We sell site and workshop lighting to builders, tool hirers and DIY chains, and our customers now prop small LED floodlights on whatever is to hand.
We want a folding tripod light stand with a crossbar for two floodlights, which one person can carry and set up.

1. Lamps: two floodlights side by side, each up to 1.5 kg and 300 mm wide. Each hangs on a steel yoke up to 5 mm thick with a hole for an M6 bolt.
2. Height: the bar can be set anywhere from 0.8 m or lower to 1.45 m or higher.
3. Load: at any height the bar takes 50 N downwards, shared between the lamp positions, without slipping or bending.
4. Each height setting holds 100 N when tightened by hand with no more than 3 N m.
5. An upward tug of 200 N on the raised stand must not pull it apart.
6. Stability: fully raised, it stays upright on a 6 degree slope with both lamps, with one lamp, and with the full 3 kg at one lamp position.
7. Floor space: the open feet stay within a 1.2 m circle at their widest.
8. Transport: folded, it is no longer than 0.8 m and the legs lie within a 150 mm circle. The bar may come off.
9. Mass: 3 kg at most, without lamps.
10. Setting up, changing height and folding need no tools.
11. It lives outdoors in rain, mud and dust, from -10 to 40 °C.
12. Volume: 50,000 a year. This is a cheap product, and price decides the sale.
13. Making: we have sheet and tube working, welding, machining, plastics moulding and a paint line. Regular suppliers cover castings, extrusions, rubber, springs, turned parts, plating and standard fasteners.

---

**What loads the stand**

1. The largest vertical load is 50 N on the bar plus 26 N of stand. On the 6 degree slope this weight, about 1.3 m up, shifts by 140 mm. With the feet 523 mm out, where the legs bend most, a foot straight downhill takes 76 / 3 × (1 + 2 × 140 / 523) = 39 N. I design the legs for 40 N there, and the feet for 45 N, as a narrower spread loads them more. The lower height lock carries 50 N plus about 12 N of mast and bar. The largest offset load is 3 kg at one lamp position, 176 mm from the mast: 29.4 × 176 = 5.2 N m.

**Reaching 1.45 m from a 0.8 m bundle**

2. Two tubes would each need about 740 mm to reach 1.45 m with 80 mm of overlap. Run in, the bar would then stand near 835 mm, which is too high. Three tubes of 545, 605 and 600 mm put the bar's centre at 1,613 mm raised and 700 mm lowered.
3. The tubes are S235 steel, 38, 32 and 25 mm across with 0.8 mm walls. The steps leave room for plastic guides, so coated steel never slides on steel. At the top tube's rivet holes, the weakest section above the locks, 5.2 N m gives 5,200 / 277 = 19 MPa.

**Holding a thin tube at any height**

4. A thumbscrew needs a thread, and an M6 thread of 1 mm pitch finds less than one turn in a 0.8 mm wall. A lever clamp adds a lever, a pin and an adjuster at each joint. I choose a twist collar: it pushes a split acetal ring into a conical seat, and the ring closes on the inner tube all round.
5. The seat leans 16 degrees a side. Its tangent, 0.29, exceeds a friction of 0.25, so the ring lets go when the collar is slackened. The 3 mm pitch gives a lead angle under 2 degrees, so the collar does not unwind by itself.
6. A stop ring at each inner tube's foot meets the end of the lock sleeve at full height. It leaves overlaps of 107 and 82 mm. It also guides the foot with 0.15 mm of play, 86.5 mm below the grip. The bar can therefore rock (1,014 + 516) × 0.15 / 86.5 = 2.7 mm each way.
7. The lower stop ring's pips sit 33 mm above the middle tube's foot. With the mast run in, the ring then clears the screw that holds the lower tube.

**Legs that spread without loading the clamp**

8. Legs cantilevered from a hub would put 40 × 451 mm = 18 N m into each plastic lug at a 65 degree spread. Braces to a receiver at the mast's foot take this as a pull instead. One sliding hub moves all three legs.
9. The leg is 498 mm from top rivet to end, with the brace rivet 230 mm down; the brace is 232 mm between holes. With these lengths the mast's foot changes height by only 1.6 mm between leg angles of 41 and 65 degrees. The lamps' weight therefore hardly pushes the hub along the mast, and the clamp mainly resists knocks.
10. The legs are open channels of 1 mm DC01 steel. A closed tube would leave the brace outside; the channel takes most of it in when folded. At the widest spread the bending at the brace rivet is 40 × 257 = 10.3 N m, and 10,300 / 240 mm³ = 43 MPa.
11. A 3 mm sight hole in the lower tube appears above the hub from 65 degrees on. It tells the user that the legs are wide enough.

**Clamping the hub without denting the mast**

12. A 2 N m turn of an M6 knob can press with about 2,000 N, and a bolt's tip would dent the 0.8 mm wall. A curved 2 mm steel plate spreads the force over 28.7 × 16.6 mm, about 4 MPa on average. A PA6 pad keeps the plate off the paint.
13. Hub and receiver are PA6-GF30. The hub's wall swells to 4 mm behind the clamp boss and joins it with a 3 mm radius, because the bolt bends it there.

**A bar that lamps can be clamped to**

14. A round bar gives a washer and a yoke only a line to sit on. A flat-oval tube, 30 × 15 × 1.2 mm, gives a 15 mm flat for 12 mm washers.
15. The lamp bolts are 352 mm apart, so 300 mm lamps clear each other by 52 mm. Each bolt lies 176 mm from the mast. The nearest tipping line is 184 mm out at 41 degrees, so on level ground a straight downward load on one bolt cannot tip the stand.
16. A steel bush under each bolt's head takes the knob's clamping force, so the plastic is not squeezed.

**Making 50,000 a year**

- Mast tubes and bar: sawn from stock tube, drilled in jigs and powder coated; the two outer mast tubes are also notched, and printed with the warnings after coating. No threads are cut in them.
- Legs: progressive die. Braces: pierced and blanked in one stroke. Both suit one strip thickness each and are powder coated.
- Thrust plate: blanked, rolled and zinc plated.
- Collars and sleeves: PA6, moulded with their threads. Grip and stop rings: moulded acetal.
- Hub, receiver and mast plug: moulded over their threaded metal. Rivet holes in hub and receiver are drilled in a jig.
- Knobs: PA6 moulded over bolt and bush. Pad and brace spacers: moulded PA6. Bar plugs: moulded TPE. Feet: compression-moulded EPDM.
- Bought: M6 bolts, nuts, washers and button screw, bushes, brass insert, tubular rivets.

**Putting it together**

1. Clip the stop rings onto the feet of the middle and top tubes.
2. Snap the lower sleeve into the lower tube and feed the middle tube up through it from below. Add the grip ring and collar. Repeat with the top tube.
3. Press the mast plug into the top tube and rivet it.
4. Push a foot onto each leg and rivet its brace in between two spacers.
5. Rivet the legs to the hub and the braces to the receiver, free to turn.
6. Lay the plate in the pad and snap the pad into the hub. With the boss downward, pass the mast through the hub into the receiver, then fit the screw and the hub knob.
7. Fit the bar, washers, knobs, lamp nuts and end plugs.

**Check against the brief**

- Lamps: met for spacing and yoke. They clear each other by 52 mm, and 6.2 mm is free for the yoke between bar and nut. With the mast run in, 300 mm lamps hang only 176 - 150 - 24.5 = 1.5 mm clear of the lower collar, so swivelling them there is to be tested.
- Height: met, 700 to 1,613 mm at the bar's centre.
- 50 N on the bar: to be tested. The steel is lightly stressed, and the locks decide.
- 100 N per lock: to be tested. I estimate 110 N at 2 N m with a friction of 0.25. On a slippery tube with 0.15, it just misses, at 99 N with 3 N m. Six grooves across each grip ring's band, 2 mm wide and 0.4 mm deep, let water and mud out; if they keep the friction at 0.2, the lock holds 99 × 0.2 / 0.15 = 132 N.
- 200 N tug: to be tested. The stop pips see 100 / (6.2 × 0.8) = 20 MPa.
- 6 degree slope: partly missed, as 3 kg at one position needs the legs spread to the sight hole. At 41 degrees it tips at about 9 degrees with both lamps and 6.8 with one, but at about 4.4 with 3 kg at one position. At 55 degrees that last case would rise to about 6.4 degrees, a thin margin, so the sight hole marks 65 degrees. The user must spread the legs until the hole shows above the hub. That is easily forgotten, as the knob holds at any spread, so a warning printed on the lower tube, right above the folded hub's knob, points to it. The buyer must still be asked whether a warning is enough; if not, the hub needs a stop that keeps the open legs from being clamped any narrower. At the sight hole the tipping line is 246 mm out, and the weight 176 × 3 / 5.68 = 93 mm off the mast and about 1,170 mm up, so it tips at a slope of 153 / 1,170, about 7.4 degrees. This and the play at the bar are to be tested.
- Floor space: met, 1,065 mm at the widest.
- Folded: met, 717 mm long with the bar on, legs within 130 mm.
- Mass: met, 2.68 kg.
- No tools: met for the mast, the legs and the bar. To be tested for the lamps, whose plain hexagon nuts must be held with the fingers.
- Weather: to be tested. Rain drains through the receiver, but the tubes' bores are unpainted and will rust, so they need galvanised tube.
- Price: not costed. Parts and assembly must be, at 50,000 a year, before the design is released.

Nothing cushions a mast that is dropped, and it can crush a hand. A warning printed on the tube below each collar therefore tells the user to hold the bar with one hand while slackening the collar with the other. The folded stand leaves 35 mm of tube free below the lower collar and 26 mm below the upper one, so nothing rubs the print there. A warning does not slow the fall, so the hazard remains open: the mast needs a brake, such as stop rings that drag in the tubes.

Trade-offs I accept for a cheap stand:

- The removed bar has no holder.
- A very hard turn of the hub knob may leave a slight dent in the tube. The lower stop ring slides past there with 0.15 mm of play, so the torque that would make it jam has to be found.

One fault I do not accept: the hollow bar starts to dish under a washer at an estimated 630 N, which a 1 N m turn of a knob can already exceed. It must get a steel spacer inside at each bolt, or a thicker wall. The full 50 N at one lamp position would need about 700 N at the centre knob, so until then it stays outside the rating.

**What comes next**

Before its release, the stand must be tested with the loaded mast dropped and the locks wet and muddy. The model that follows leaves out the printed warnings.

design.py (build123d, millimetres) builds the pieces and their assembly, and ends with product, the parts list, where each made piece names the folder of its shop programs. Its other words: bodies: what moves as one, the first standing still; joins: how the copies of a body hold; joints: a tree, each at 0 in the pose drawn; after: joints that move first; holds_by: the pair that keeps a setting, or hand, or load; lifted: off the floor for this move; stops: copies that meet at the end of a range; loops: pins that close a linkage; order: each copy with the way it comes from, and how far; show: about six seconds of the product at work; set: formed after fitting; comes_out: pulls right out; carries: the load of its use; yearly: how many are made in a year; spec: the ratings, loads, sizes and flows of such a product.

FILE: design.py
"""Tripod light stand: a three-section mast with twist locks, three braced legs and a T-bar for two floodlights."""
from math import atan2, cos, degrees, radians, sin, sqrt, tan

from build123d import *


DRAFT, CORE_DRAFT = 0.6, 1  # degrees; more where a thread strips off
SLOPE = tan(radians(DRAFT))
ACROSS = Rot(90, 0, 0)  # lays Z along a pivot

# Fasteners: M6 x 1 bolts and nuts, 5 mm tubular rivets
M6, M6_HOLE, HEX_AF, BOLT_HEAD, NUT_H, WASHER_T = 6, 6.6, 10, 4, 5.2, 1.6
BAR_BOLT_L, HUB_BOLT_L, SCREW_L = 35, 20, 16
RIVET_D, RIVET_HOLE = 5, 5.3
INSERT_D, INSERT_L, INSERT_WAIST = 8, 8, 7.2  # the hub's knurled insert

# Mast
LOWER_D, MIDDLE_D, TOP_D = 38, 32, 25
LOWER_L, MIDDLE_L, TOP_L = 545, 605, 600
TUBE_WALL, COAT = 0.8, 0.07  # EN 10305-3 tube with its inside bead scarfed, and powder coat
SPIGOT_GAP = 0.15  # a side, round a moulding in a raw tube's bore
CRUSH_RIBS, CRUSH_R, CRUSH_TIGHT, CRUSH_LEAD = 4, 1, 0.05, 3  # ribs that take up this gap
CAP_H = 3  # the mast plug's flange
CAP_L, CAP_HOLLOW, CAP_BOSS_L = 35, 9, 8  # its shank's length and inside radius, and the boss round its nut
CROSS_DROP, CROSS_D, CROSS_HOLE = 15, 4, 4.2  # its rivet, below the tube's end
CROSS_LANDS = 3.2  # the rivet's heads land on the collar this far below their axis

# Twist locks: heights from the outer tube's mouth, radial sizes from the inner tube's surface
COLLAR_LOW, COLLAR_TOP, COLLAR_SHOULDER, RIB_SHOULDER = -10, 24, 16.5, 18.5
COLLAR_BODY, COLLAR_RIB, COLLAR_LIP, COLLAR_GAP = 7, 8.5, 1.8, 0.6
RIBS, GROOVE_W = 8, 6.5
LOWER_TURN, UPPER_TURN = 5, 15  # where the collars' ribs stand when tight
THREAD, PITCH, TURNS, FLANK = 5, 3, 3, 30  # moulded trapezoidal threads 42 x 3 and 35 x 3
THREAD_LOW, THREAD_DEPTH, THREAD_CREST, THREAD_PLAY = 1.5, 0.85, 0.9, 0.2
SLEEVE_H, SLEEVE_FLOOR, SPIGOT_L, GUIDE_GAP, COLLAR_ROOF = 12, 2, 40, 0.3, 15.5
SEAT_ANGLE, CONE_ANGLE = 16, 35  # steeper than the friction angle, so that the ring lets go
SEAT_LOW = 7.5
RING_LOW, RING_CREST, RING_TOP, RING_T, SLIT = 7, 16.5, 20.5, 3.8, 3
LAND_Z, LAND_H, SQUEEZE = 12.5, 5.5, 0.03  # the band that grips
RING_GROOVES, RING_GROOVE_W, RING_GROOVE_DEPTH = 6, 2, 0.4  # across this band, for water and mud
BELT_LOW, BELT_Z, BELT_TOP, BELT_T = 14, 15.5, 17.5, 3.15  # a belt blunts its crest and sinks the gate clear of the collar
PIP_D, PIP_HOLE, PIP_H, PIP_DROP = 6.2, 7, 0.8, 6.3  # the pips' play leaves room for the coat in the holes and on the tube's mouth
KEY_W, KEY_L, NOTCH_W, NOTCH_L, NOTCH_R = 4.7, 8, 5, 8.5, 40  # a sleeve's keys, and their notches in the tube
TONGUE_W, TONGUE_L, TONGUE_SLOT = 8, 22, 1.3
STOP_LOW, STOP_TOP, STOP_GAP = -6, 34, 0.15  # a stop ring's ends from its pips, and its play a side
MIDDLE_STOP, TOP_STOP = 33, 8  # its pips above the tube's foot; the lower ring clears the receiver's screw
STOP_DROP = SPIGOT_L + STOP_TOP

# Hub and receiver: heights from their pivots
HUB_R, HUB_LOW, HUB_TOP, EDGE_R = 25, -13, 31, 1.2
HUB_PIVOT, LUG_W, LUG_H = 42, 19.5, 22
HUB_BOSS_Z, HUB_BOSS_END, BOSS_D = 18, 31.5, 14.5
HUB_SWELL, SWELL_R, BOSS_BLEND = 1.3, 22, 3  # where the clamp bolt bends the hub, its wall swells and blends into the boss
NUT_SEAT = 23  # inner face of the receiver's moulded-in nut
HUB_GAP, LUG_WALL, CUP_GAP, CUP_FLOOR, DRAIN_D = 0.3, 3.5, 0.15, 3, 20
POCKET_R, POCKET_TOP, HUB_RIBS, RIBS_ARC, HUB_RIB_W = 21.4, 28, 9, 240, 3  # the hub's ribbed bore
PLATE_T, PLATE_H, PLATE_ARC, PLATE_GAP = 2, 16.6, 93, 0.2  # thrust plate, and its play a side in the pad
PAD_FACE, PAD_H, PAD_ARC, PAD_LEDGE, PAD_LEAD, PAD_LEAN = 0.6, 19, 106, 8.5, 0.5, 0.1  # pressure pad
PAD_T = PAD_FACE + PLATE_T
PAD_SEAT, PAD_ROOM = 35.4, 22  # between the cheeks at its ends, and the radius of the wall behind it
PAD_R = 19.2  # its hollow suits the coated tube at its largest
PLATE_R, PAD_BACK = PAD_R + PAD_FACE, PAD_R + PAD_T
CUP_R, CUP_LOW, CUP_TOP = 23.5, -10, 30
CUP_PIVOT, FORK_END, FORK_W, FORK_H, FORK_GAP = 34, 42, 11, 20, 2.5
CUP_BOSS_Z, CUP_BOSS_END = 15, 33  # the screw's full diameter passes through the tube's wall
HUB_BORE = HUB_LOW, HUB_TOP, HUB_GAP, HUB_BOSS_Z  # narrowest at the clamp bolt
CUP_BORE = CUP_LOW, CUP_TOP, CUP_GAP, CUP_LOW + CUP_FLOOR  # narrowest at the floor

# Legs and braces: a leg's depths are measured outward from its top rivet
LEG_WAYS = [187 + 120 * k for k in range(3)]
LEG_ANGLE = 41.3  # from the mast; it tips at 9 degrees with two lamps of 1.5 kg, at 6.8 with one
WIDE_ANGLE, SIGHT_D = 65, 3  # from this spread on (about 12 and 10 degrees, 7.4 with 3 kg at one lamp) a sight hole appears above the hub's knob
LEG_L, LEG_W, LEG_R = 498, 22, 8
LEG_T = 1
LEG_EDGE, LEG_BACK = -4.5, 20.5
EAR_EDGE, EAR_TOP, EAR_L, EAR_RUN, EAR_R, TIP_TOP = -7.5, 9, 18, 4, 6, 18
KNEE_OUT, KNEE_DOWN = 6.5, 230  # the brace's rivet
BRACE_L, BRACE_W, BRACE_T = 232, 15, 2
SPACER_D, SPACER_L = 10, 8.6
FOOT_DEPTH, FOOT_WALL, SOLE_R, FOOT_BEVEL = 23, 2, 3, 0.7
SOLE, FOOT_GRIP = 4, 0.5

# Crossbar and knobs
BAR_L, BAR_W, BAR_H, LAMP_X = 495, 30, 15, 176
BAR_TUBE_L = BAR_L - BAR_H
BAR_HOLES = [-LAMP_X, 0, LAMP_X]
BAR_WALL = 1.2  # thicker than the mast's, as the knobs clamp across it
PLUG_L, PLUG_HOLLOW, PLUG_RIB_H, PLUG_RIB_W, PLUG_TIGHT = 12, 4.4, 0.3, 1.2, 0.6
LOBES, LOBE_R, FLUTE_R, FLUTE_DEPTH = 6, 3.5, 6, 2
LAMP_KNOB_D, LAMP_BOSS_D, LAMP_BOSS_H, LAMP_KNOB_H = 30, 13.5, 5, 13.5
DOMED_D, DOMED_BOSS_D, DOMED_BOSS_H, DOMED_RIM, DOME_D, DOMED_H = 29, 15, 3, 10, 21, 13.5
BUSH_D, BUSH_OUT = 9, 1.6  # a knob's steel bush, and how far it stands out of the boss
KNOB_WALL, BUSH_L = 2.2, 7
BOLT_Z = BUSH_L - BUSH_OUT


def knee(angle):
    """With the legs at this angle: the brace's reach and rise, and the hub's pivot above the receiver's."""
    s, c = sin(radians(angle)), cos(radians(angle))
    reach = HUB_PIVOT + KNEE_DOWN * s + KNEE_OUT * c - CUP_PIVOT
    rise = sqrt(BRACE_L**2 - reach**2)
    return reach, rise, rise + KNEE_DOWN * c - KNEE_OUT * s


# Heights above the floor
REACH, RISE, SPAN = knee(LEG_ANGLE)
HUB_Z = (LEG_L + SOLE - SOLE_R) * cos(radians(LEG_ANGLE)) - (LEG_EDGE - FOOT_WALL + SOLE_R) * sin(radians(LEG_ANGLE)) + SOLE_R
CUP_Z = HUB_Z - SPAN
LOWER_Z = CUP_Z + CUP_LOW + CUP_FLOOR
LOWER_LOCK_Z = LOWER_Z + LOWER_L
MIDDLE_Z = LOWER_LOCK_Z - STOP_DROP - MIDDLE_STOP
UPPER_LOCK_Z = MIDDLE_Z + MIDDLE_L
TOP_Z = UPPER_LOCK_Z - STOP_DROP - TOP_STOP
CAP_Z = TOP_Z + TOP_L
BAR_Z = CAP_Z + CAP_H + BAR_H / 2
KNOB_Z = BAR_Z + BAR_H / 2 + WASHER_T + BUSH_OUT

# Holes in the tubes' walls: height, diameter, sides along X
LOWER_HOLES = [(CUP_BOSS_Z - CUP_LOW - CUP_FLOOR, M6_HOLE, [-1]), (LOWER_L - PIP_DROP, PIP_HOLE, [-1, 1]),
               (round(knee(WIDE_ANGLE)[2] + HUB_TOP - CUP_LOW - CUP_FLOOR), SIGHT_D, [-1])]
MIDDLE_HOLES = [(MIDDLE_STOP, PIP_HOLE, [-1, 1]), (MIDDLE_L - PIP_DROP, PIP_HOLE, [-1, 1])]
TOP_HOLES = [(TOP_STOP, PIP_HOLE, [-1, 1]), (TOP_L - CROSS_DROP, CROSS_HOLE, [-1, 1])]


def revolved(*profile):
    """A (radius, height) profile revolved about Z."""
    with BuildPart() as body:
        with BuildSketch(Plane.XZ):
            Polygon(*profile, align=None)
        revolve(axis=Axis.Z)
    return body.part


def sector(arc, *profile):
    """The same through an arc only, which is centred on -X."""
    with BuildPart() as body:
        with BuildSketch(Plane.XZ.rotated((0, 0, 180 - arc / 2))):
            Polygon(*profile, align=None)
        revolve(axis=Axis.Z, revolution_arc=arc)
    return body.part


def notch_centre(d):
    """How far beyond a tube's mouth the arc through both notches' floors has its centre."""
    return sqrt(NOTCH_R**2 - (d / 2) ** 2) - NOTCH_L


def mast_tube(d, length, holes, notched=True):
    with BuildPart() as tube:
        with BuildSketch():
            Circle(d / 2)
            Circle(d / 2 - TUBE_WALL, mode=Mode.SUBTRACT)
        extrude(amount=length)
        for z, hole, sides in holes:
            for side in sides:
                with BuildSketch(Plane.YZ), Locations((0, z)):
                    Circle(hole / 2)
                extrude(amount=side * d, mode=Mode.SUBTRACT)
        if notched:  # under the collar's skirt
            with Locations((0, 0, length + notch_centre(d))):
                Cylinder(NOTCH_R, NOTCH_W, rotation=(0, 90, 0), mode=Mode.SUBTRACT)
    return tube.part


def make_lower_tube():
    return mast_tube(LOWER_D, LOWER_L, LOWER_HOLES)


def make_middle_tube():
    return mast_tube(MIDDLE_D, MIDDLE_L, MIDDLE_HOLES)


def make_top_tube():
    return mast_tube(TOP_D, TOP_L, TOP_HOLES, notched=False)


def seat(r, z):
    """A point of the taper between sleeve and grip ring, round a tube of radius r."""
    return r + RING_T - (RING_CREST - z) * tan(radians(SEAT_ANGLE)), z


def cone(r, z):
    """A point of the cone between grip ring and collar."""
    return r + RING_T - (z - RING_CREST) * tan(radians(CONE_ANGLE)), z


def thread(crest, root, low):
    """A right-hand ridge that starts on +Y at height low, and is sunk a little into the wall at its root."""
    foot = root + (root - crest) / 2
    tip = THREAD_CREST / 2
    base = tip + abs(foot - crest) * tan(radians(FLANK))
    with BuildPart() as turn:
        with BuildLine():
            Helix(PITCH, PITCH, crest)
        with BuildSketch(Plane.XZ):
            Polygon((foot, -base), (crest, -tip), (crest, tip), (foot, base), align=None)
        sweep(is_frenet=True)
    return [Pos(0, 0, low + k * PITCH) * Rot(0, 0, 90) * turn.part for k in range(TURNS)]


def crush_ribs(bore, length):
    """Round ribs with a lead-in, which press a spigot tight in a tube's bore."""
    crest = bore + CRUSH_TIGHT
    root = crest - CRUSH_R
    with BuildPart() as ribs, PolarLocations(root, CRUSH_RIBS, start_angle=180 / CRUSH_RIBS):
        add(revolved((0, 1 - length), (CRUSH_R / 3, 1 - length), (CRUSH_R, 1 + CRUSH_LEAD - length), (CRUSH_R, 0), (0, 0)))
    return ribs.part


def collar(inner_d, turn):
    r = inner_d / 2
    body, rib, bore = r + COLLAR_BODY, r + COLLAR_RIB, r + THREAD + THREAD_PLAY
    lean = (RIB_SHOULDER - COLLAR_LOW) * SLOPE
    throat = RING_CREST + (RING_T - COLLAR_GAP) / tan(radians(CONE_ANGLE))
    with BuildPart() as nut:
        # Grip ribs, with grooves between them
        add(revolved((0, COLLAR_LOW), (rib, COLLAR_LOW), (rib - lean, RIB_SHOULDER), (r + COLLAR_LIP, COLLAR_TOP - 1), (0, COLLAR_TOP - 1)))
        with BuildSketch(Plane.XY.offset(COLLAR_LOW)), PolarLocations(body, RIBS, start_angle=180 / RIBS):
            Rectangle(2 * COLLAR_BODY, GROOVE_W)
        extrude(amount=COLLAR_TOP - COLLAR_LOW, taper=-DRAFT, mode=Mode.SUBTRACT)
        # Body with its conical top
        add(revolved((0, COLLAR_LOW), (body, COLLAR_LOW), (body - lean, COLLAR_SHOULDER), (r + COLLAR_LIP, COLLAR_TOP), (0, COLLAR_TOP)))
        # Skirt, cone and throat
        add(revolved((0, COLLAR_LOW), *[(bore + (SLEEVE_H / 2 - z) * tan(radians(CORE_DRAFT)), z) for z in (COLLAR_LOW, COLLAR_ROOF)],
                     (r + RING_T + 0.3, COLLAR_ROOF), cone(r, RING_CREST - 0.3), cone(r, throat), (r + COLLAR_GAP, COLLAR_TOP),
                     (0, COLLAR_TOP)), mode=Mode.SUBTRACT)
        # Thread, shallow enough to strip off its core; its upper flank bears on the sleeve's
        with Locations(Rot(0, 0, -turn)):
            add(thread(bore - THREAD_DEPTH, bore, THREAD_LOW - THREAD_CREST - (THREAD_DEPTH - THREAD_PLAY) * tan(radians(FLANK))))
    return nut.part


def sleeve(inner_d, outer_d):
    # Threaded head with a taper seat, on a spigot that snaps into the outer tube
    r, bore = inner_d / 2, outer_d / 2 - TUBE_WALL
    spigot, guide, root = bore - SPIGOT_GAP, r + GUIDE_GAP, r + THREAD - THREAD_DEPTH
    well = seat(r, SEAT_LOW)[0] - 0.1  # room for the ring to sink as it wears
    with BuildPart() as pips:
        with BuildSketch(Plane.YZ), Locations((0, -PIP_DROP)):
            Circle(PIP_D / 2)
        extrude(amount=outer_d, both=True)
        low = -PIP_DROP - PIP_D / 2  # their lower halves are lead-in ramps
        add(revolved((spigot - 0.2, low), (bore + PIP_H, -PIP_DROP), (bore + PIP_H, 0), (spigot - 0.2, 0)), mode=Mode.INTERSECT)
    with BuildPart() as keys:  # they carry the collar's torque into the tube
        add(revolved((spigot - 0.2, -KEY_L), (outer_d / 2, -KEY_L), (outer_d / 2, 0), (spigot - 0.2, 0)))
        Box(KEY_W, 2 * outer_d, 2 * KEY_L, mode=Mode.INTERSECT)
    with BuildPart() as bush:
        add(revolved((0, -SPIGOT_L), (spigot, -SPIGOT_L), (spigot, 0), (root, 0), (root, SLEEVE_H), (0, SLEEVE_H)))
        add(crush_ribs(bore, SPIGOT_L))
        add(revolved((0, -SPIGOT_L), (guide + SPIGOT_L * SLOPE, -SPIGOT_L), (guide, 0), (guide, SLEEVE_FLOOR), (well, SLEEVE_FLOOR),
                     seat(r, SEAT_LOW), seat(r, SLEEVE_H), (0, SLEEVE_H)), mode=Mode.SUBTRACT)
        # Two springy tongues carry the pips; the inner tube goes in after them and locks them in their holes
        with BuildSketch(Plane.YZ), Locations((0, -TONGUE_L - 2 * TONGUE_SLOT)):
            Rectangle(TONGUE_W + 2 * TONGUE_SLOT, TONGUE_L + TONGUE_SLOT, align=(Align.CENTER, Align.MIN))
            Rectangle(TONGUE_W, TONGUE_L, align=(Align.CENTER, Align.MIN), mode=Mode.SUBTRACT)
        extrude(amount=outer_d, both=True, mode=Mode.SUBTRACT)
        add([pips.part, keys.part])
        add(thread(r + THREAD, root, THREAD_LOW))
    return bush.part


def slit(z):
    """The gap in a split ring, narrowest at height z."""
    with BuildPart() as gap:
        with BuildSketch(Plane.XY.offset(z)):
            Rectangle(SLIT, LOWER_D, align=(Align.CENTER, Align.MIN))
        extrude(amount=STOP_TOP, both=True, taper=-2 * DRAFT)
    return gap.part


def grip_ring(inner_d):
    # Split double wedge, drawn as the collar squeezes it onto its tube
    r = inner_d / 2
    land, mouth = r - SQUEEZE, r + 0.15
    with BuildPart() as ring:
        add(revolved((mouth, RING_LOW), seat(r, RING_LOW), seat(r, BELT_LOW), (r + BELT_T, BELT_Z), cone(r, BELT_TOP), cone(r, RING_TOP),
                     (mouth, RING_TOP), (land, LAND_Z + LAND_H / 2), (land, LAND_Z - LAND_H / 2)))
        add(slit(BELT_Z), mode=Mode.SUBTRACT)
        for side in (1, -1):  # grooves, shallowest at the band's middle
            with BuildSketch(Plane.XY.offset(LAND_Z)), PolarLocations(land, RING_GROOVES):
                Rectangle(2 * RING_GROOVE_DEPTH, RING_GROOVE_W)
            extrude(amount=side * RING_TOP, taper=-DRAFT, mode=Mode.SUBTRACT)
    return ring.part


def stop_ring(inner_d, outer_d):
    # C-ring with two pips: guides the inner tube's foot and keeps it from pulling out
    r, outside = inner_d / 2 + COAT, outer_d / 2 - TUBE_WALL - STOP_GAP
    tip, half = inner_d / 2 - TUBE_WALL, PIP_D / 2
    with BuildPart() as pips:  # their upper halves are lead-in ramps
        Cylinder(half, outer_d, rotation=(0, 90, 0))
        add(revolved((tip, -half), (r + 0.2, -half), (r + 0.2, half), (tip, 0)), mode=Mode.INTERSECT)
    with BuildPart() as ring:
        add(revolved((r, 0), (r - STOP_LOW * SLOPE, STOP_LOW), (outside, STOP_LOW), (outside, STOP_TOP), (r + STOP_TOP * SLOPE, STOP_TOP)))
        add(slit(0), mode=Mode.SUBTRACT)
        add(pips.part)
    return ring.part


def make_lower_collar():
    return collar(MIDDLE_D, LOWER_TURN)


def make_upper_collar():
    return collar(TOP_D, UPPER_TURN)


def make_lower_sleeve():
    return sleeve(MIDDLE_D, LOWER_D)


def make_upper_sleeve():
    return sleeve(TOP_D, MIDDLE_D)


def make_lower_grip_ring():
    return grip_ring(MIDDLE_D)


def make_upper_grip_ring():
    return grip_ring(TOP_D)


def make_lower_stop_ring():
    return stop_ring(MIDDLE_D, LOWER_D)


def make_upper_stop_ring():
    return stop_ring(TOP_D, MIDDLE_D)


def on_boss(radius, z):
    """A place on the side boss of hub or receiver, its Z pointing away from the mast."""
    return Pos(-radius, 0, z) * Rot(0, -90, 0)


def socket_bore(low, top, gap, waist):
    r = LOWER_D / 2 + gap
    return revolved((0, low), (r + (waist - low) * SLOPE, low), (r, waist), (r + (top - waist) * SLOPE, top), (0, top))


def drum(r, low, top):
    """The outside of hub or receiver, drafted both ways from its pivots."""
    with BuildPart() as body:
        add(revolved((0, low), (r + low * SLOPE, low), (r, 0), (r - top * SLOPE, top), (0, top)))
        fillet(body.edges().filter_by(GeomType.CIRCLE).sort_by(Axis.Z)[::2], EDGE_R)
    return body.part


def socket(r, low, top, gap, waist, lug, boss_z, boss_end, swell=0):
    """A ring round the lower tube with three lugs, and a boss for an M6 screw."""
    root = LOWER_D / 2 - 2
    with BuildPart() as ring:
        add(drum(r, low, top))
        if swell:
            with Locations((SWELL_R - r - swell, 0)):
                add(drum(SWELL_R, low, top))
        with PolarLocations(0, len(LEG_WAYS)):
            add(lug)
        with BuildSketch(Plane(on_boss(root, boss_z))):
            Circle(BOSS_D / 2)
        extrude(amount=boss_end - root, taper=2)
        add(socket_bore(low, top, gap, waist), mode=Mode.SUBTRACT)
        with Locations(on_boss(root, boss_z)):
            Cylinder(M6 / 2, boss_end, align=(Align.CENTER, Align.CENTER, Align.MIN), mode=Mode.SUBTRACT)
    return ring.part


def lug_block(start, end, width, height, nose):
    """A block along X with a rounded upper nose; its sides and end lean away from the pivot's level."""
    with BuildSketch() as waist, Locations((start, 0)):
        Rectangle(end - start, width, align=(Align.MIN, Align.CENTER))
    with BuildPart() as block:
        for side in (1, -1):
            with BuildPart() as half:
                extrude(waist.sketch, amount=side * height / 2, taper=DRAFT)
                if side > 0:
                    fillet(half.edges().group_by(Axis.Z)[-1].sort_by(Axis.X)[-1], nose)
                rim = half.edges().filter_by(lambda e: e.center().X > start + 1 and abs(e.center().Y) > 1 and abs(e.center().Z) > 0.1)
                fillet(rim, EDGE_R)
    return block.part


def lug_pocket():
    # Each lug is cored out from below
    inside = LUG_H / 2 - LUG_WALL
    with BuildPart() as pocket:
        with BuildSketch(Plane.XY.offset(-LUG_H / 2)), Locations((HUB_R, 0)):
            Rectangle(HUB_PIVOT + inside - HUB_R, LUG_W - 2 * LUG_WALL, align=(Align.MIN, Align.CENTER))
        extrude(amount=LUG_H - LUG_WALL, taper=DRAFT)
        fillet(pocket.edges().group_by(Axis.Z)[-1].sort_by(Axis.X)[-1], inside - 1)
    return pocket.part

def bore_pockets():
    # Between the ribs that guide the hub on the tube, closed above by its rim
    depth = POCKET_TOP - HUB_LOW
    with BuildPart() as pockets:
        for arc, r in ((360, POCKET_R), (360 - RIBS_ARC, PAD_ROOM)):  # deeper behind the pressure pad
            add(sector(arc, (0, HUB_LOW), (r + depth * SLOPE, HUB_LOW), (r, POCKET_TOP), (0, POCKET_TOP)))
        with BuildSketch(Plane.XY.offset(POCKET_TOP)):
            with PolarLocations(POCKET_R, HUB_RIBS, -RIBS_ARC / 2, RIBS_ARC, endpoint=True):
                Rectangle(2 * HUB_RIB_W, HUB_RIB_W)
            with Locations((-POCKET_R, 0)):
                Rectangle(2 * HUB_RIB_W, HUB_RIB_W)
            # The pressure pad snaps in between two cheeks, behind the last ribs
            with Locations([(-POCKET_R / 2 - HUB_RIB_W, side * (PAD_SEAT + HUB_RIB_W) / 2) for side in (-1, 1)]):
                Rectangle(2 * HUB_RIB_W, HUB_RIB_W)
        extrude(amount=-depth, taper=DRAFT, mode=Mode.SUBTRACT)
    return pockets.part


def pad_window():
    # Cuts the rib at the clamp bolt down to a ledge for the pressure pad
    with BuildPart() as window:
        with BuildSketch(Plane.XY.offset(PAD_LEDGE)), Locations((-PAD_ROOM - HUB_GAP, 0)):
            Rectangle(2 * HUB_RIB_W, HUB_RIB_W + 1, align=(Align.MIN, Align.CENTER))
        extrude(amount=HUB_TOP - PAD_LEDGE, taper=-DRAFT)
    return window.part

def make_hub(drilled=True):
    with BuildPart() as lug:
        add(lug_block(LOWER_D / 2, HUB_PIVOT + LUG_H / 2, LUG_W, LUG_H, LUG_H / 2 - 1))
        add(lug_pocket(), mode=Mode.SUBTRACT)
        if drilled:
            with Locations(Pos(HUB_PIVOT, 0) * ACROSS):
                Hole(RIVET_HOLE / 2)
    with BuildPart() as hub:
        add(socket(HUB_R, *HUB_BORE, lug.part, HUB_BOSS_Z, HUB_BOSS_END, HUB_SWELL))
        boss = hub.faces().filter_by(GeomType.CONE).sort_by_distance((-HUB_BOSS_END, 0, HUB_BOSS_Z))[0]
        fillet(boss.edges().filter_by(GeomType.BSPLINE), BOSS_BLEND)
        add(bore_pockets(), mode=Mode.SUBTRACT)
        add(pad_window(), mode=Mode.SUBTRACT)
        add(on_boss(HUB_BOSS_END, HUB_BOSS_Z) * make_insert(), mode=Mode.SUBTRACT)  # moulded in
    return hub.part


def plate_recess():
    half, arc = PLATE_H / 2 + PLATE_GAP, PLATE_ARC + 2 * degrees(PLATE_GAP / PLATE_R)
    return sector(arc, (PLATE_R, -half), (PAD_BACK, -half - PAD_LEAN), (PAD_BACK, half + PAD_LEAN), (PLATE_R, half))


def make_pressure_pad():
    # A springy shoe that keeps steel off the tube's coat, with lead-in edges and a recess for the thrust plate
    edge = PAD_H / 2 - PAD_LEAN
    with BuildPart() as pad:
        add(sector(PAD_ARC, (PAD_R, 0), (PAD_BACK, 0), (PAD_BACK, PAD_H / 2), (PAD_R + PAD_LEAD, edge), (PAD_R, edge - PAD_LEAD)))
        mirror(about=Plane.XY)
        add(plate_recess(), mode=Mode.SUBTRACT)
    return pad.part


def make_thrust_plate():
    # Spreads the clamp bolt's force, which would dent the tube through the pad alone
    half = PLATE_H / 2
    return sector(PLATE_ARC, (PLATE_R, -half), (PAD_BACK, -half), (PAD_BACK, half), (PLATE_R, half))


def make_receiver(drilled=True):
    with BuildPart() as fork:
        add(lug_block(LOWER_D / 2, FORK_END, FORK_W, FORK_H, FORK_END - CUP_PIVOT - 2))
        with BuildSketch(), Locations((CUP_R + 0.5, 0)):
            Rectangle(FORK_END, FORK_GAP, align=(Align.MIN, Align.CENTER))
        extrude(amount=FORK_H / 2, both=True, taper=-DRAFT, mode=Mode.SUBTRACT)
        if drilled:
            with Locations(Pos(CUP_PIVOT, 0) * ACROSS):
                Hole(RIVET_HOLE / 2)
    with BuildPart() as cup:
        add(socket(CUP_R, *CUP_BORE, fork.part, CUP_BOSS_Z, CUP_BOSS_END))
        # Moulded-in ISO 4032 M6 nut
        with Locations(on_boss(NUT_SEAT, CUP_BOSS_Z)):
            add(hexagon(NUT_H), mode=Mode.SUBTRACT)
            Cylinder(M6_HOLE / 2, CUP_BOSS_END, align=(Align.CENTER, Align.CENTER, Align.MIN), mode=Mode.SUBTRACT)
        # Floor with a drain
        with BuildSketch(Plane.XY.offset(CUP_LOW)):
            Circle(LOWER_D / 2 + 1)
            Circle(DRAIN_D / 2, mode=Mode.SUBTRACT)
        extrude(amount=CUP_FLOOR)
    return cup.part


def leg_outline(grow, edge):
    """The filled section of a leg, grown all round its back, with its open side at edge."""
    with BuildSketch() as outline:
        with Locations((edge, 0)):
            Rectangle(LEG_BACK + grow - edge, LEG_W + 2 * grow, align=(Align.MIN, Align.CENTER))
        fillet(outline.vertices().group_by(Axis.X)[-1], LEG_R + grow)
    return outline.sketch


def make_leg():
    bend = Vector(LEG_BACK - LEG_R, LEG_W / 2 - LEG_R, EAR_TOP)
    with BuildSketch(Plane(bend)) as quadrant:
        Rectangle(LEG_W, LEG_W, align=(Align.MAX, Align.MIN))
    with BuildPart() as leg:
        with BuildSketch(Plane.XY.offset(TIP_TOP)):
            add(leg_outline(0, EAR_EDGE))
            add(leg_outline(-LEG_T, EAR_EDGE), mode=Mode.SUBTRACT)
        extrude(amount=-TIP_TOP - LEG_L)
        # The sides widen into ears round the top rivet
        with BuildSketch(Plane.XZ) as side:
            Polygon((EAR_EDGE, EAR_TOP), (EAR_EDGE, -EAR_L), (LEG_EDGE, -EAR_L - EAR_RUN), (LEG_EDGE, -LEG_L),
                    (LEG_BACK, -LEG_L), (LEG_BACK, TIP_TOP), (bend.X, TIP_TOP), (bend.X, EAR_TOP), align=None)
            fillet(side.vertices().group_by(Axis.X)[0].sort_by(Axis.Y)[-1], EAR_R)
            with Locations((0, 0), (KNEE_OUT, -KNEE_DOWN)):
                Circle(RIVET_HOLE / 2, mode=Mode.SUBTRACT)
        extrude(amount=-LEG_W, mode=Mode.INTERSECT)
        # The back runs out to a tip over the lug
        add(Solid.extrude_linear_with_rotation(quadrant.sketch.face(), bend, (0, 0, TIP_TOP - EAR_TOP), -90), mode=Mode.SUBTRACT)
        mirror(about=Plane.XZ)
    return leg.part


def make_brace():
    with BuildPart() as brace:
        with BuildSketch():
            with Locations((0, BRACE_L / 2)):
                SlotCenterToCenter(BRACE_L, BRACE_W, rotation=90)
            with Locations((0, 0), (0, BRACE_L)):
                Circle(RIVET_HOLE / 2, mode=Mode.SUBTRACT)
        extrude(amount=BRACE_T / 2, both=True)
    return brace.part


def make_spacer():
    # Centres the brace in the leg and keeps the rivet from crushing the channel
    with BuildPart() as spacer:
        with BuildSketch():
            Circle(SPACER_D / 2)
        extrude(amount=SPACER_L / 2, both=True, taper=DRAFT)
        Hole(RIVET_HOLE / 2)
    return spacer.part


def make_foot():
    with BuildPart() as foot:
        with BuildSketch(Plane.XY.offset(-SOLE)) as outside:
            add(leg_outline(FOOT_WALL, LEG_EDGE - FOOT_WALL))
            fillet(outside.vertices().group_by(Axis.X)[0], SOLE_R + 0.5)
        extrude(amount=SOLE + FOOT_DEPTH)
        fillet(foot.edges().group_by(Axis.Z)[0], SOLE_R)
        with BuildSketch():
            add(leg_outline(-FOOT_GRIP, LEG_EDGE + FOOT_GRIP))
        extrude(amount=FOOT_DEPTH, mode=Mode.SUBTRACT)
        chamfer(foot.edges().group_by(Axis.Z)[-1], FOOT_BEVEL)  # the rim's inner bevel leads the leg in
    return foot.part


def make_mast_plug():
    bore, lean = TOP_D / 2 - TUBE_WALL, CAP_L * SLOPE
    shank = bore - SPIGOT_GAP
    with BuildPart() as plug:
        add(revolved((0, -CAP_L), (shank, -CAP_L), (shank, 0), (TOP_D / 2, 0), (TOP_D / 2, CAP_H), (0, CAP_H)))
        # The shank is ribbed and hollow; a boss encloses a moulded-in ISO 4032 M6 nut above and below
        add(crush_ribs(bore, CAP_L))
        add(revolved((0, CAP_H), (M6_HOLE / 2, CAP_H), (M6_HOLE / 2, -CAP_BOSS_L), (BOSS_D / 2, -CAP_BOSS_L),
                     (BOSS_D / 2 + CAP_BOSS_L * SLOPE, 0), (CAP_HOLLOW - lean, 0), (CAP_HOLLOW, -CAP_L), (0, -CAP_L)), mode=Mode.SUBTRACT)
        with Locations((0, 0, -NUT_H)):
            add(hexagon(NUT_H), mode=Mode.SUBTRACT)
        with Locations((0, 0, -CROSS_DROP)):
            Cylinder(CROSS_HOLE / 2, TOP_D, rotation=(0, 90, 0), mode=Mode.SUBTRACT)
    return plug.part


def make_crossbar():
    with BuildPart() as bar:
        with BuildSketch(Plane.YZ):  # flat-oval tube, its width
            SlotOverall(BAR_W, BAR_H)
            SlotOverall(BAR_W - 2 * BAR_WALL, BAR_H - 2 * BAR_WALL, mode=Mode.SUBTRACT)
        extrude(amount=BAR_TUBE_L / 2, both=True)
        with Locations([(x, 0) for x in BAR_HOLES]):
            Hole(M6_HOLE / 2)
    return bar.part


def oval_dome(r):
    """Half a capsule on the bar's section, bulging toward +Z."""
    with BuildPart() as dome:
        with BuildSketch():
            SlotCenterToCenter(BAR_W - BAR_H, 2 * r, rotation=90)
            split(bisect_by=Plane.YZ, keep=Keep.BOTTOM)
        revolve(axis=Axis.Y, revolution_arc=180)
    return dome.part


def make_bar_plug():
    bore, flat = BAR_H / 2 - BAR_WALL, BAR_W - BAR_H
    shank = bore - PLUG_RIB_H
    with BuildPart() as plug:
        add(oval_dome(BAR_H / 2))
        # Hollow shank with three ribs that press in the tube
        with BuildSketch():
            SlotCenterToCenter(flat, 2 * shank, rotation=90)
        extrude(amount=-PLUG_L)
        with BuildSketch(*[Plane.XY.offset(-k * PLUG_L / 4) for k in (1, 2, 3)]):
            SlotCenterToCenter(flat, 2 * bore + PLUG_TIGHT, rotation=90)
        extrude(amount=-PLUG_RIB_W)
        add(oval_dome(PLUG_HOLLOW), mode=Mode.SUBTRACT)
        with BuildSketch():
            SlotCenterToCenter(flat, 2 * PLUG_HOLLOW, rotation=90)
        extrude(amount=-PLUG_L, taper=-DRAFT, mode=Mode.SUBTRACT)
    return plug.part


def star(d, low, top, inset=0):
    """A knob's fluted head, or the room that lies inset within it."""
    with BuildPart() as head:
        with BuildSketch(Plane.XY.offset(low)) as outline:
            Circle(d / 2 - inset)
            with PolarLocations(d / 2 + FLUTE_R - FLUTE_DEPTH, LOBES):
                Circle(FLUTE_R + inset, mode=Mode.SUBTRACT)
            fillet(outline.vertices(), LOBE_R - inset)
        extrude(amount=top - low - inset)
        draft(head.faces().filter_by(GeomType.CYLINDER), Plane.XY.offset(low), 2)
    return head.part.rotate(Axis.Z, 180 / LOBES)


def knob(d, boss_d, boss_h, top, edge_r):
    with BuildPart() as body:
        add(star(d, boss_h, top))
        fillet(body.edges().group_by(Axis.Z)[-1], edge_r)
        add(star(d, boss_h, top, KNOB_WALL), mode=Mode.SUBTRACT)  # cored from below
        add(revolved((0, 0), (boss_d / 2, 0), (boss_d / 2 + top * SLOPE, top), (0, top)))
    return body.part


def knob_steel():
    """What a knob is moulded over: its bolt, and the bush that takes the clamping force from the bolt's head."""
    with BuildPart() as steel, Locations((0, 0, BOLT_Z)):
        add(make_bolt(BAR_BOLT_L))
        Cylinder(BUSH_D / 2, BUSH_L, align=(Align.CENTER, Align.CENTER, Align.MAX))
    return steel.part


def make_lamp_knob():
    with BuildPart() as body:
        add(knob(LAMP_KNOB_D, LAMP_BOSS_D, LAMP_BOSS_H, LAMP_KNOB_H, 3))
        add(knob_steel(), mode=Mode.SUBTRACT)
    return body.part


def make_domed_knob():
    with BuildPart() as body:
        add(knob(DOMED_D, DOMED_BOSS_D, DOMED_BOSS_H, DOMED_RIM, 1))
        with Locations((0, 0, DOMED_RIM)):
            add(button(DOME_D, DOMED_H - DOMED_RIM))
        add(knob_steel(), mode=Mode.SUBTRACT)
    return body.part


# Bought parts
def hexagon(height):
    with BuildPart() as prism:
        with BuildSketch():
            RegularPolygon(HEX_AF / 2, 6, major_radius=False)
        extrude(amount=height)
    return prism.part


def make_bolt(length):
    with BuildPart() as bolt:
        add(hexagon(BOLT_HEAD))
        Cylinder(M6 / 2, length, align=(Align.CENTER, Align.CENTER, Align.MAX))
    return bolt.part


def make_nut():
    with BuildPart() as nut:
        add(hexagon(NUT_H))
        Hole(M6 / 2)
    return nut.part


def make_ring(bore, d, height):
    return revolved((bore / 2, 0), (d / 2, 0), (d / 2, height), (bore / 2, height))


def make_insert():
    with BuildPart() as insert:
        add(Pos(0, 0, -INSERT_L) * make_ring(M6, INSERT_D, INSERT_L))
        add(Pos(0, 0, -2 * INSERT_L / 3) * make_ring(INSERT_WAIST, INSERT_D, INSERT_L / 3), mode=Mode.SUBTRACT)
    return insert.part


def button(d, height):
    """The dome of a knob, screw or rivet."""
    with BuildPart() as head:
        with BuildSketch(Plane.XZ):
            with BuildLine():
                Polyline((0, height), (0, 0), (d / 2, 0))
                TangentArc((0, height), (d / 2, 0), tangent=(1, 0))
            make_face()
        revolve(axis=Axis.Z)
    return head.part


def make_screw():
    with BuildPart() as screw:
        add(button(10.5, 3.6))
        Cylinder(M6 / 2, SCREW_L, align=(Align.CENTER, Align.CENTER, Align.MAX))
        with BuildSketch(Plane.XY.offset(1)):
            RegularPolygon(2, 6, major_radius=False)
        extrude(amount=3, mode=Mode.SUBTRACT)
    return screw.part


def make_rivet(d, grip, head_d, head_h, bore=0):
    with BuildPart() as rivet:
        Cylinder(d / 2, grip, align=(Align.CENTER, Align.CENTER, Align.MAX))
        with Locations(Pos(), Pos(0, 0, -grip) * Rot(180, 0, 0)):
            add(button(head_d, head_h))
        if bore:
            Hole(bore / 2)
    return rivet.part


# Places
BASE = Rot(0, 0, LEG_WAYS[0])
HUB, CUP = BASE * Pos(0, 0, HUB_Z), BASE * Pos(0, 0, CUP_Z)
LOWER_LOCK, UPPER_LOCK = BASE * Pos(0, 0, LOWER_LOCK_Z), Pos(0, 0, UPPER_LOCK_Z)
LEGS = [Rot(0, 0, way) * Pos(HUB_PIVOT, 0, HUB_Z) * Rot(0, -LEG_ANGLE, 0) for way in LEG_WAYS]
HIPS = [leg * ACROSS for leg in LEGS]
KNEES = [leg * Pos(KNEE_OUT, 0, -KNEE_DOWN) * ACROSS for leg in LEGS]
FORKS = [Rot(0, 0, way) * Pos(CUP_PIVOT, 0, CUP_Z) * ACROSS for way in LEG_WAYS]
HUB_BOLT = HUB * on_boss(LOWER_D / 2 + PAD_T + HUB_BOLT_L, HUB_BOSS_Z)
PAD = HUB * Pos(PAD_R - LOWER_D / 2, 0, HUB_BOSS_Z)
SPACER_AT = (BRACE_T + LEG_W - 2 * LEG_T) / 4

if __name__ == "__main__":
    leg, brace, spacer, foot = make_leg(), make_brace(), make_spacer(), make_foot()
    bar_plug, lamp_knob, domed_knob = make_bar_plug(), make_lamp_knob(), make_domed_knob()
    nut, bar_bolt = make_nut(), make_bolt(BAR_BOLT_L)
    washer, bush = make_ring(6.4, 12, WASHER_T), make_ring(6.2, BUSH_D, BUSH_L)
    leg_rivet, fork_rivet = (make_rivet(RIVET_D, grip, 9.5, 2, bore=2.5) for grip in (LEG_W, FORK_W))
    assembly = Compound(children=[
        BASE * Pos(0, 0, LOWER_Z) * make_lower_tube(),  # Lower tube-1
        Pos(0, 0, MIDDLE_Z) * make_middle_tube(),  # Middle tube-1
        Pos(0, 0, TOP_Z) * make_top_tube(),  # Top tube-1
        LOWER_LOCK * make_lower_sleeve(),  # Lower sleeve-1
        LOWER_LOCK * make_lower_grip_ring(),  # Lower grip ring-1
        LOWER_LOCK * Rot(0, 0, LOWER_TURN) * make_lower_collar(),  # Lower collar-1
        Pos(0, 0, MIDDLE_Z + MIDDLE_STOP) * make_lower_stop_ring(),  # Lower stop ring-1
        UPPER_LOCK * make_upper_sleeve(),  # Upper sleeve-1
        UPPER_LOCK * make_upper_grip_ring(),  # Upper grip ring-1
        UPPER_LOCK * Rot(0, 0, UPPER_TURN) * make_upper_collar(),  # Upper collar-1
        Pos(0, 0, TOP_Z + TOP_STOP) * make_upper_stop_ring(),  # Upper stop ring-1
        HUB * make_hub(),  # Hub-1
        HUB * on_boss(HUB_BOSS_END, HUB_BOSS_Z) * make_insert(),  # Hub insert-1
        PAD * make_pressure_pad(),  # Pressure pad-1
        PAD * make_thrust_plate(),  # Thrust plate-1
        HUB_BOLT * make_bolt(HUB_BOLT_L),  # Hub bolt-1
        HUB_BOLT * Pos(0, 0, -BUSH_L) * bush,  # Knob bush-1
        HUB_BOLT * Pos(0, 0, -BOLT_Z) * domed_knob,  # Domed knob-1
        CUP * make_receiver(),  # Receiver-1
        CUP * on_boss(NUT_SEAT, CUP_BOSS_Z) * nut,  # Captive nut-1
        CUP * on_boss(CUP_BOSS_END, CUP_BOSS_Z) * make_screw(),  # Receiver screw-1
        *[place * leg for place in LEGS],  # Leg
        *[place * Pos(0, 0, -LEG_L) * foot for place in LEGS],  # Foot
        *[place * Rot(0, 0, -degrees(atan2(REACH, RISE))) * brace for place in FORKS],  # Brace
        *[place * Pos(0, 0, z) * spacer for place in KNEES for z in (-SPACER_AT, SPACER_AT)],  # Spacer
        *[place * Pos(0, 0, LEG_W / 2) * leg_rivet for place in HIPS + KNEES],  # Leg rivet
        *[place * Pos(0, 0, FORK_W / 2) * fork_rivet for place in FORKS],  # Fork rivet
        Pos(0, 0, CAP_Z) * make_mast_plug(),  # Mast plug-1
        Pos(0, 0, CAP_Z - NUT_H) * nut,  # Captive nut-2
        Pos(TOP_D / 2, 0, CAP_Z - CROSS_DROP) * Rot(0, 90, 0) * make_rivet(CROSS_D, TOP_D, 7, 2.4, bore=2),  # Mast rivet-1
        Pos(0, 0, BAR_Z) * make_crossbar(),  # Crossbar-1
        *[Pos(side * BAR_TUBE_L / 2, 0, BAR_Z) * Rot(0, side * 90, 0) * bar_plug for side in (-1, 1)],  # Bar plug
        *[Pos(x, 0, BAR_Z + BAR_H / 2) * washer for x in BAR_HOLES],  # Washer
        *[Pos(x, 0, KNOB_Z - BUSH_OUT) * bush for x in BAR_HOLES],  # Knob bush
        *[Pos(x, 0, KNOB_Z + BOLT_Z) * bar_bolt for x in BAR_HOLES],  # Bar bolt
        Pos(0, 0, KNOB_Z) * domed_knob,  # Domed knob-2
        *[Pos(x, 0, KNOB_Z) * lamp_knob for x in (-LAMP_X, LAMP_X)],  # Lamp knob
        *[Pos(x, 0, BAR_Z - BAR_H / 2 - NUT_H) * nut for x in (-LAMP_X, LAMP_X)],  # Lamp nut
    ])

# Travel
UP, DOWN, LEFT, RIGHT = [0, 0, 1], [0, 0, -1], [-1, 0, 0], [1, 0, 0]
SLACK = 180  # a collar or knob is free after half a turn
SLACK_LIFT = PITCH * SLACK / 360
UNSCREWED = 360 * SLEEVE_H / PITCH
STUD_OUT = BAR_BOLT_L - BUSH_L - WASHER_T - BAR_H  # below the bar: takes a lamp's yoke and its nut
MIDDLE_TRAVEL = MIDDLE_Z - LOWER_Z  # until it stands on the receiver's floor, with a finger's room between the collars
TOP_TRAVEL = CAP_Z - CROSS_DROP - CROSS_LANDS - (UPPER_LOCK_Z + COLLAR_TOP + SLACK_LIFT)  # until the rivet's heads land
HUB_DOWN = CUP_TOP - HUB_LOW - SPAN  # until it lands on the receiver
HUB_UP = knee(0)[2] - SPAN  # legs along the mast; the last half millimetre, until they touch the receiver, is left out


def way(place, direction=UP):
    """A direction of a placed piece, in the product's frame."""
    return list((place * Pos(*direction)).position - place.position)


def pivot(place):
    return {"at": list(place.position), "axis": way(place)}


def made(name, material, finish="black plastic", **more):
    return {name: {"folder": name.lower().replace(" ", "_"), "material": material, "finish": finish, **more}}


def lock_pieces(size):
    return {**made(f"{size} collar", "PA6"), **made(f"{size} sleeve", "PA6"),
            **made(f"{size} grip ring", "acetal (POM)"), **made(f"{size} stop ring", "acetal (POM)")}


def put(copies, side, travel):
    return {"put": copies, "from": side, "travel": travel}


def moulded_over(name, piece, insert, *bush, side=UP):
    return {"group": name, "steps": [{"put": [insert]}, *[put([copy], [-v for v in side], 40) for copy in bush], put([piece], side, 40)]}


def lock_steps(size, tube, travel):
    # The sleeve snaps into the empty outer tube; the inner tube comes up through it from the mast's foot
    return [put([f"{size} sleeve-1"], UP, 50), put([f"@{tube} section"], DOWN, travel), put([f"{size} grip ring-1"], UP, TOP_L),
            {"put": [f"{size} collar-1"], "lead": PITCH, "at": [0, 0, 0], "path": [[0, 0, SLEEVE_H], [0, 0, TOP_L]]}]

def leg_group(k):
    place = LEGS[k - 1]
    return {"group": f"leg {k}", "steps": [
        {"put": [f"Leg-{k}"]}, put([f"Foot-{k}"], way(place, DOWN), 40), put([f"Brace-{k}"], way(place, LEFT), 30),
        put([f"Spacer-{2 * k - 1}", f"Spacer-{2 * k}"], way(place, LEFT), 30), put([f"Leg rivet-{k + 3}"], way(KNEES[k - 1]), 30)]}


THREE = (1, 2, 3)
LAMPS = {"left": Pos(-LAMP_X, 0, BAR_Z), "right": Pos(LAMP_X, 0, BAR_Z)}
HUB_KNOB = ["Domed knob-1", "Hub bolt-1", "Knob bush-1"]
BAR_KNOBS = {"left": ["Lamp knob-1", "Bar bolt-1", "Knob bush-2"], "centre": ["Domed knob-2", "Bar bolt-2", "Knob bush-3"],
             "right": ["Lamp knob-2", "Bar bolt-3", "Knob bush-4"]}
product = {
    "name": "Tripod light stand with T-bar",
    "yearly": 50000,

    "pieces": {
        **made("Lower tube", "mild steel S235", "black paint"),
        **made("Middle tube", "mild steel S235", "black paint"),
        **made("Top tube", "mild steel S235", "black paint"),
        **made("Crossbar", "mild steel S235", "black paint"),
        **made("Leg", "steel DC01", "black paint"),
        **made("Brace", "steel DC01", "black paint"),
        **lock_pieces("Lower"),
        **lock_pieces("Upper"),
        **made("Pressure pad", "PA6"),
        **made("Thrust plate", "structural steel S355", "zinc steel"),
        **made("Hub", "PA6-GF30"),
        **made("Receiver", "PA6-GF30"),
        **made("Mast plug", "PA6-GF30"),
        **made("Lamp knob", "PA6"),
        **made("Domed knob", "PA6"),
        **made("Spacer", "PA6"),
        **made("Bar plug", "TPE"),
        **made("Foot", "rubber EPDM", "black rubber"),
        "Bar bolt": {"bought": f"ISO4017 M6x{BAR_BOLT_L}"},
        "Hub bolt": {"bought": f"ISO4017 M6x{HUB_BOLT_L}"},
        "Receiver screw": {"bought": f"ISO7380 M6x{SCREW_L}", "finish": "zinc steel"},
        "Captive nut": {"bought": "ISO4032 M6"},
        "Lamp nut": {"bought": "ISO4032 M6"},
        "Washer": {"bought": "ISO7089 M6"},
        "Knob bush": {"bought": f"plain spacer for M6, {BUSH_D} x {BUSH_L}", "material": "mild steel S235", "finish": "zinc steel"},
        "Hub insert": {"bought": f"knurled mould-in insert M6, {INSERT_D} x {INSERT_L}", "material": "brass C360", "finish": "nickel",
                       "threads": [{"male": False, "d": M6, "pitch": 1, "from": [0, 0, 0], "to": [0, 0, -INSERT_L]}]},
        "Mast rivet": {"bought": f"tubular rivet {CROSS_D} mm, grip {TOP_D}", "material": "cold-heading steel C10C", "finish": "zinc steel", "set": True},
        "Leg rivet": {"bought": f"tubular rivet {RIVET_D} mm, grip {LEG_W}", "material": "cold-heading steel C10C", "finish": "zinc steel", "set": True},
        "Fork rivet": {"bought": f"tubular rivet {RIVET_D} mm, grip {FORK_W}", "material": "cold-heading steel C10C", "finish": "zinc steel", "set": True},
    },
    "bodies": {
        "mast": ["Lower tube-1", "Receiver-1"],
        "middle": ["Middle tube-1", "Lower stop ring-1", "Upper sleeve-1", "Upper grip ring-1"],
        "top": ["Top tube-1", "Upper stop ring-1", "Mast plug-1", "Captive nut-2", "Mast rivet-1", "Crossbar-1",
                "Bar plug-1", "Bar plug-2", *[f"Washer-{k}" for k in THREE]],
        **{f"{name} knob": copies for name, copies in BAR_KNOBS.items()},
        "left nut": ["Lamp nut-1"],
        "right nut": ["Lamp nut-2"],
        "lower collar": ["Lower collar-1"],
        "upper collar": ["Upper collar-1"],
        "hub": ["Hub-1", "Hub insert-1", "Pressure pad-1", "Thrust plate-1"],
        "hub knob": HUB_KNOB,
        **{f"leg {k}": [f"Leg-{k}", f"Foot-{k}", f"Leg rivet-{k}", f"Leg rivet-{k + 3}", f"Spacer-{2 * k - 1}", f"Spacer-{2 * k}"] for k in THREE},
        **{f"brace {k}": [f"Brace-{k}"] for k in THREE},
    },
    "joins": [
        ["Lower sleeve-1", "Lower tube-1", "snap"], ["Upper sleeve-1", "Middle tube-1", "snap"],
        ["Lower stop ring-1", "Middle tube-1", "snap"], ["Upper stop ring-1", "Top tube-1", "snap"],
        ["Pressure pad-1", "Hub-1", "snap"],
        ["Hub-1", "Hub insert-1", "overmould"], ["Receiver-1", "Captive nut-1", "overmould"], ["Mast plug-1", "Captive nut-2", "overmould"],
        *[[grip, steel, "overmould"] for grip, *inserts in (HUB_KNOB, *BAR_KNOBS.values()) for steel in inserts],
        *[[f"Bar plug-{k}", "Crossbar-1", "press"] for k in (1, 2)],
        *[[f"Foot-{k}", f"Leg-{k}", "press"] for k in THREE],
    ],
    "joints": [
        # A grip ring holds while its collar wedges it shut; slack, it rises and only drags on the tube, but is drawn in place
        {"name": "lower lock", "type": "screw", "on": "mast", "moves": "lower collar", **pivot(LOWER_LOCK), "pitch": PITCH,
         "range": [0, UNSCREWED], "comes_out": True},
        {"name": "middle lift", "type": "turn-slide", "on": "mast", "moves": "middle", **pivot(LOWER_LOCK),
         "range": {"slide": [-MIDDLE_TRAVEL, 0]}, "after": {"lower lock": SLACK}, "holds_by": ["Lower grip ring-1", "Middle tube-1"]},
        {"name": "upper lock", "type": "screw", "on": "middle", "moves": "upper collar", **pivot(UPPER_LOCK), "pitch": PITCH,
         "range": [0, UNSCREWED], "comes_out": True},
        {"name": "top lift", "type": "turn-slide", "on": "middle", "moves": "top", **pivot(UPPER_LOCK),
         "range": {"slide": [-TOP_TRAVEL, 0]}, "after": {"upper lock": SLACK}, "holds_by": ["Upper grip ring-1", "Top tube-1"]},
        # The hub bolt presses plate and pad on the tube; they back off with it, but are listed with the hub
        {"name": "fold", "type": "slide", "on": "mast", "moves": "hub", **pivot(HUB), "range": [HUB_DOWN, HUB_UP],
         "after": {"hub clamp": SLACK}, "holds_by": ["Pressure pad-1", "Lower tube-1"], "lifted": True},
        {"name": "hub clamp", "type": "screw", "on": "hub", "moves": "hub knob", **pivot(HUB_BOLT), "pitch": 1,
         "range": [0, 360 * (HUB_BOSS_END - LOWER_D / 2 - PAD_T)], "comes_out": True},
        # The bar swivels when its knob is slack and lifts off without it, but is listed with the top tube
        {"name": "bar clamp", "type": "screw", "on": "top", "moves": "centre knob", **pivot(Pos(0, 0, CAP_Z)), "pitch": 1,
         "range": [0, 360 * STUD_OUT], "comes_out": True},
        # A lamp knob also pulls out once its nut is off
        *[{"name": f"{side} knob", "type": "hinge", "on": "top", "moves": f"{side} knob", **pivot(place),
           "after": {f"{side} lamp clamp": -SLACK}} for side, place in LAMPS.items()],
        *[{"name": f"{side} lamp clamp", "type": "screw", "on": f"{side} knob", "moves": f"{side} nut", **pivot(place), "pitch": 1,
           "range": [-360 * STUD_OUT, 0], "comes_out": True} for side, place in LAMPS.items()],
        # Legs (0 to 75 degrees from the mast) and braces take their ranges from the hub through the loops
        *[{"name": f"leg {k}", "type": "hinge", "on": "hub", "moves": f"leg {k}", **pivot(HIPS[k - 1])} for k in THREE],
        *[{"name": f"brace {k}", "type": "hinge", "on": "mast", "moves": f"brace {k}", **pivot(FORKS[k - 1])} for k in THREE],
    ],
    "loops": [{"between": [f"brace {k}", f"leg {k}"], **pivot(KNEES[k - 1])} for k in THREE],
    "stops": [
        {"joint": "middle lift.slide", "at": 0, "between": ["Lower stop ring-1", "Lower sleeve-1"]},
        {"joint": "middle lift.slide", "at": -MIDDLE_TRAVEL, "between": ["Middle tube-1", "Receiver-1"]},
        {"joint": "top lift.slide", "at": 0, "between": ["Upper stop ring-1", "Upper sleeve-1"]},
        {"joint": "top lift.slide", "at": -TOP_TRAVEL, "between": ["Mast rivet-1", "Upper collar-1"]},
        {"joint": "fold", "at": HUB_DOWN, "between": ["Hub-1", "Receiver-1"]},
    ],
    "order": [
        moulded_over("mast plug", "Mast plug-1", "Captive nut-2"),
        moulded_over("hub", "Hub-1", "Hub insert-1", side=way(HUB_BOLT)),
        moulded_over("receiver", "Receiver-1", "Captive nut-1", side=way(HUB_BOLT)),
        moulded_over("hub knob", *HUB_KNOB, side=way(HUB_BOLT)),
        *[moulded_over(f"{name} knob", *copies) for name, copies in BAR_KNOBS.items()],
        {"group": "top section", "steps": [{"put": ["Top tube-1"]}, put(["Upper stop ring-1"], DOWN, 80)]},
        {"group": "middle section", "steps": [{"put": ["Middle tube-1"]}, put(["Lower stop ring-1"], DOWN, 80)]},
        {"group": "mast", "steps": [{"put": ["Lower tube-1"]}, *lock_steps("Lower", "middle", UPPER_LOCK_Z), *lock_steps("Upper", "top", CAP_Z),
                                    put(["@mast plug"], UP, 40), put(["Mast rivet-1"], RIGHT, 40)]},
        *[leg_group(k) for k in THREE],
        {"group": "pad", "steps": [{"put": ["Pressure pad-1"]}, put(["Thrust plate-1"], way(HUB_BOLT), 10)]},
        {"put": ["@hub"]},
        *[put([f"@leg {k}"], way(LEGS[k - 1], RIGHT), 60) for k in THREE],
        *[put([f"Leg rivet-{k}"], way(HIPS[k - 1]), 30) for k in THREE],
        put(["@receiver"], DOWN, 60),
        *[put([f"Fork rivet-{k}"], way(FORKS[k - 1]), 20) for k in THREE],
        {"put": ["@pad"], "path": [way(HUB, (LOWER_D / 2, 0, 0)), [0, 0, 40]]},  # it snaps in one end first
        put(["@mast"], UP, 400),  # the base lies boss downward for this, so that the pad sinks back clear of the bore
        put(["Receiver screw-1"], way(HUB_BOLT), 30),
        put(["@hub knob"], way(HUB_BOLT), 30),
        put(["Crossbar-1"], UP, 30),
        put([f"Washer-{k}" for k in THREE], UP, 10),
        *[put([f"@{name} knob"], UP, 50) for name in BAR_KNOBS],
        put(["Lamp nut-1", "Lamp nut-2"], DOWN, 20),
        put(["Bar plug-1"], LEFT, 20),
        put(["Bar plug-2"], RIGHT, 20),
    ],
    "show": [
        {"move": {"upper lock": SLACK, "lower lock": SLACK, "hub clamp": SLACK}, "seconds": 0.6},
        {"move": {"top lift.slide": -TOP_TRAVEL, "middle lift.slide": -MIDDLE_TRAVEL}, "seconds": 1.2},
        {"move": {"fold": HUB_UP}, "seconds": 1.2},
        {"move": {"fold": 0}, "seconds": 1.2},
        {"move": {"top lift.slide": 0, "middle lift.slide": 0}, "seconds": 1.2},
        {"move": {"top lift.turn": 90}, "seconds": 0.6},
        {"move": {"upper lock": 0, "lower lock": 0, "hub clamp": 0}, "seconds": 0.6},
    ],
    "carries": [{"on": ["Crossbar-1"], "newtons": 50}],
    "spec": {"size": [None, None, 1640], "grams": 2680, "mates": [["Bar bolt-1", "M6"], ["Bar bolt-3", "M6"]],
             "loads": [{"on": "Crossbar-1", "newtons": 15, "way": DOWN, "at": [LAMP_X, 0, BAR_Z]}]},  # one of its two 1.5 kg lamps alone
}
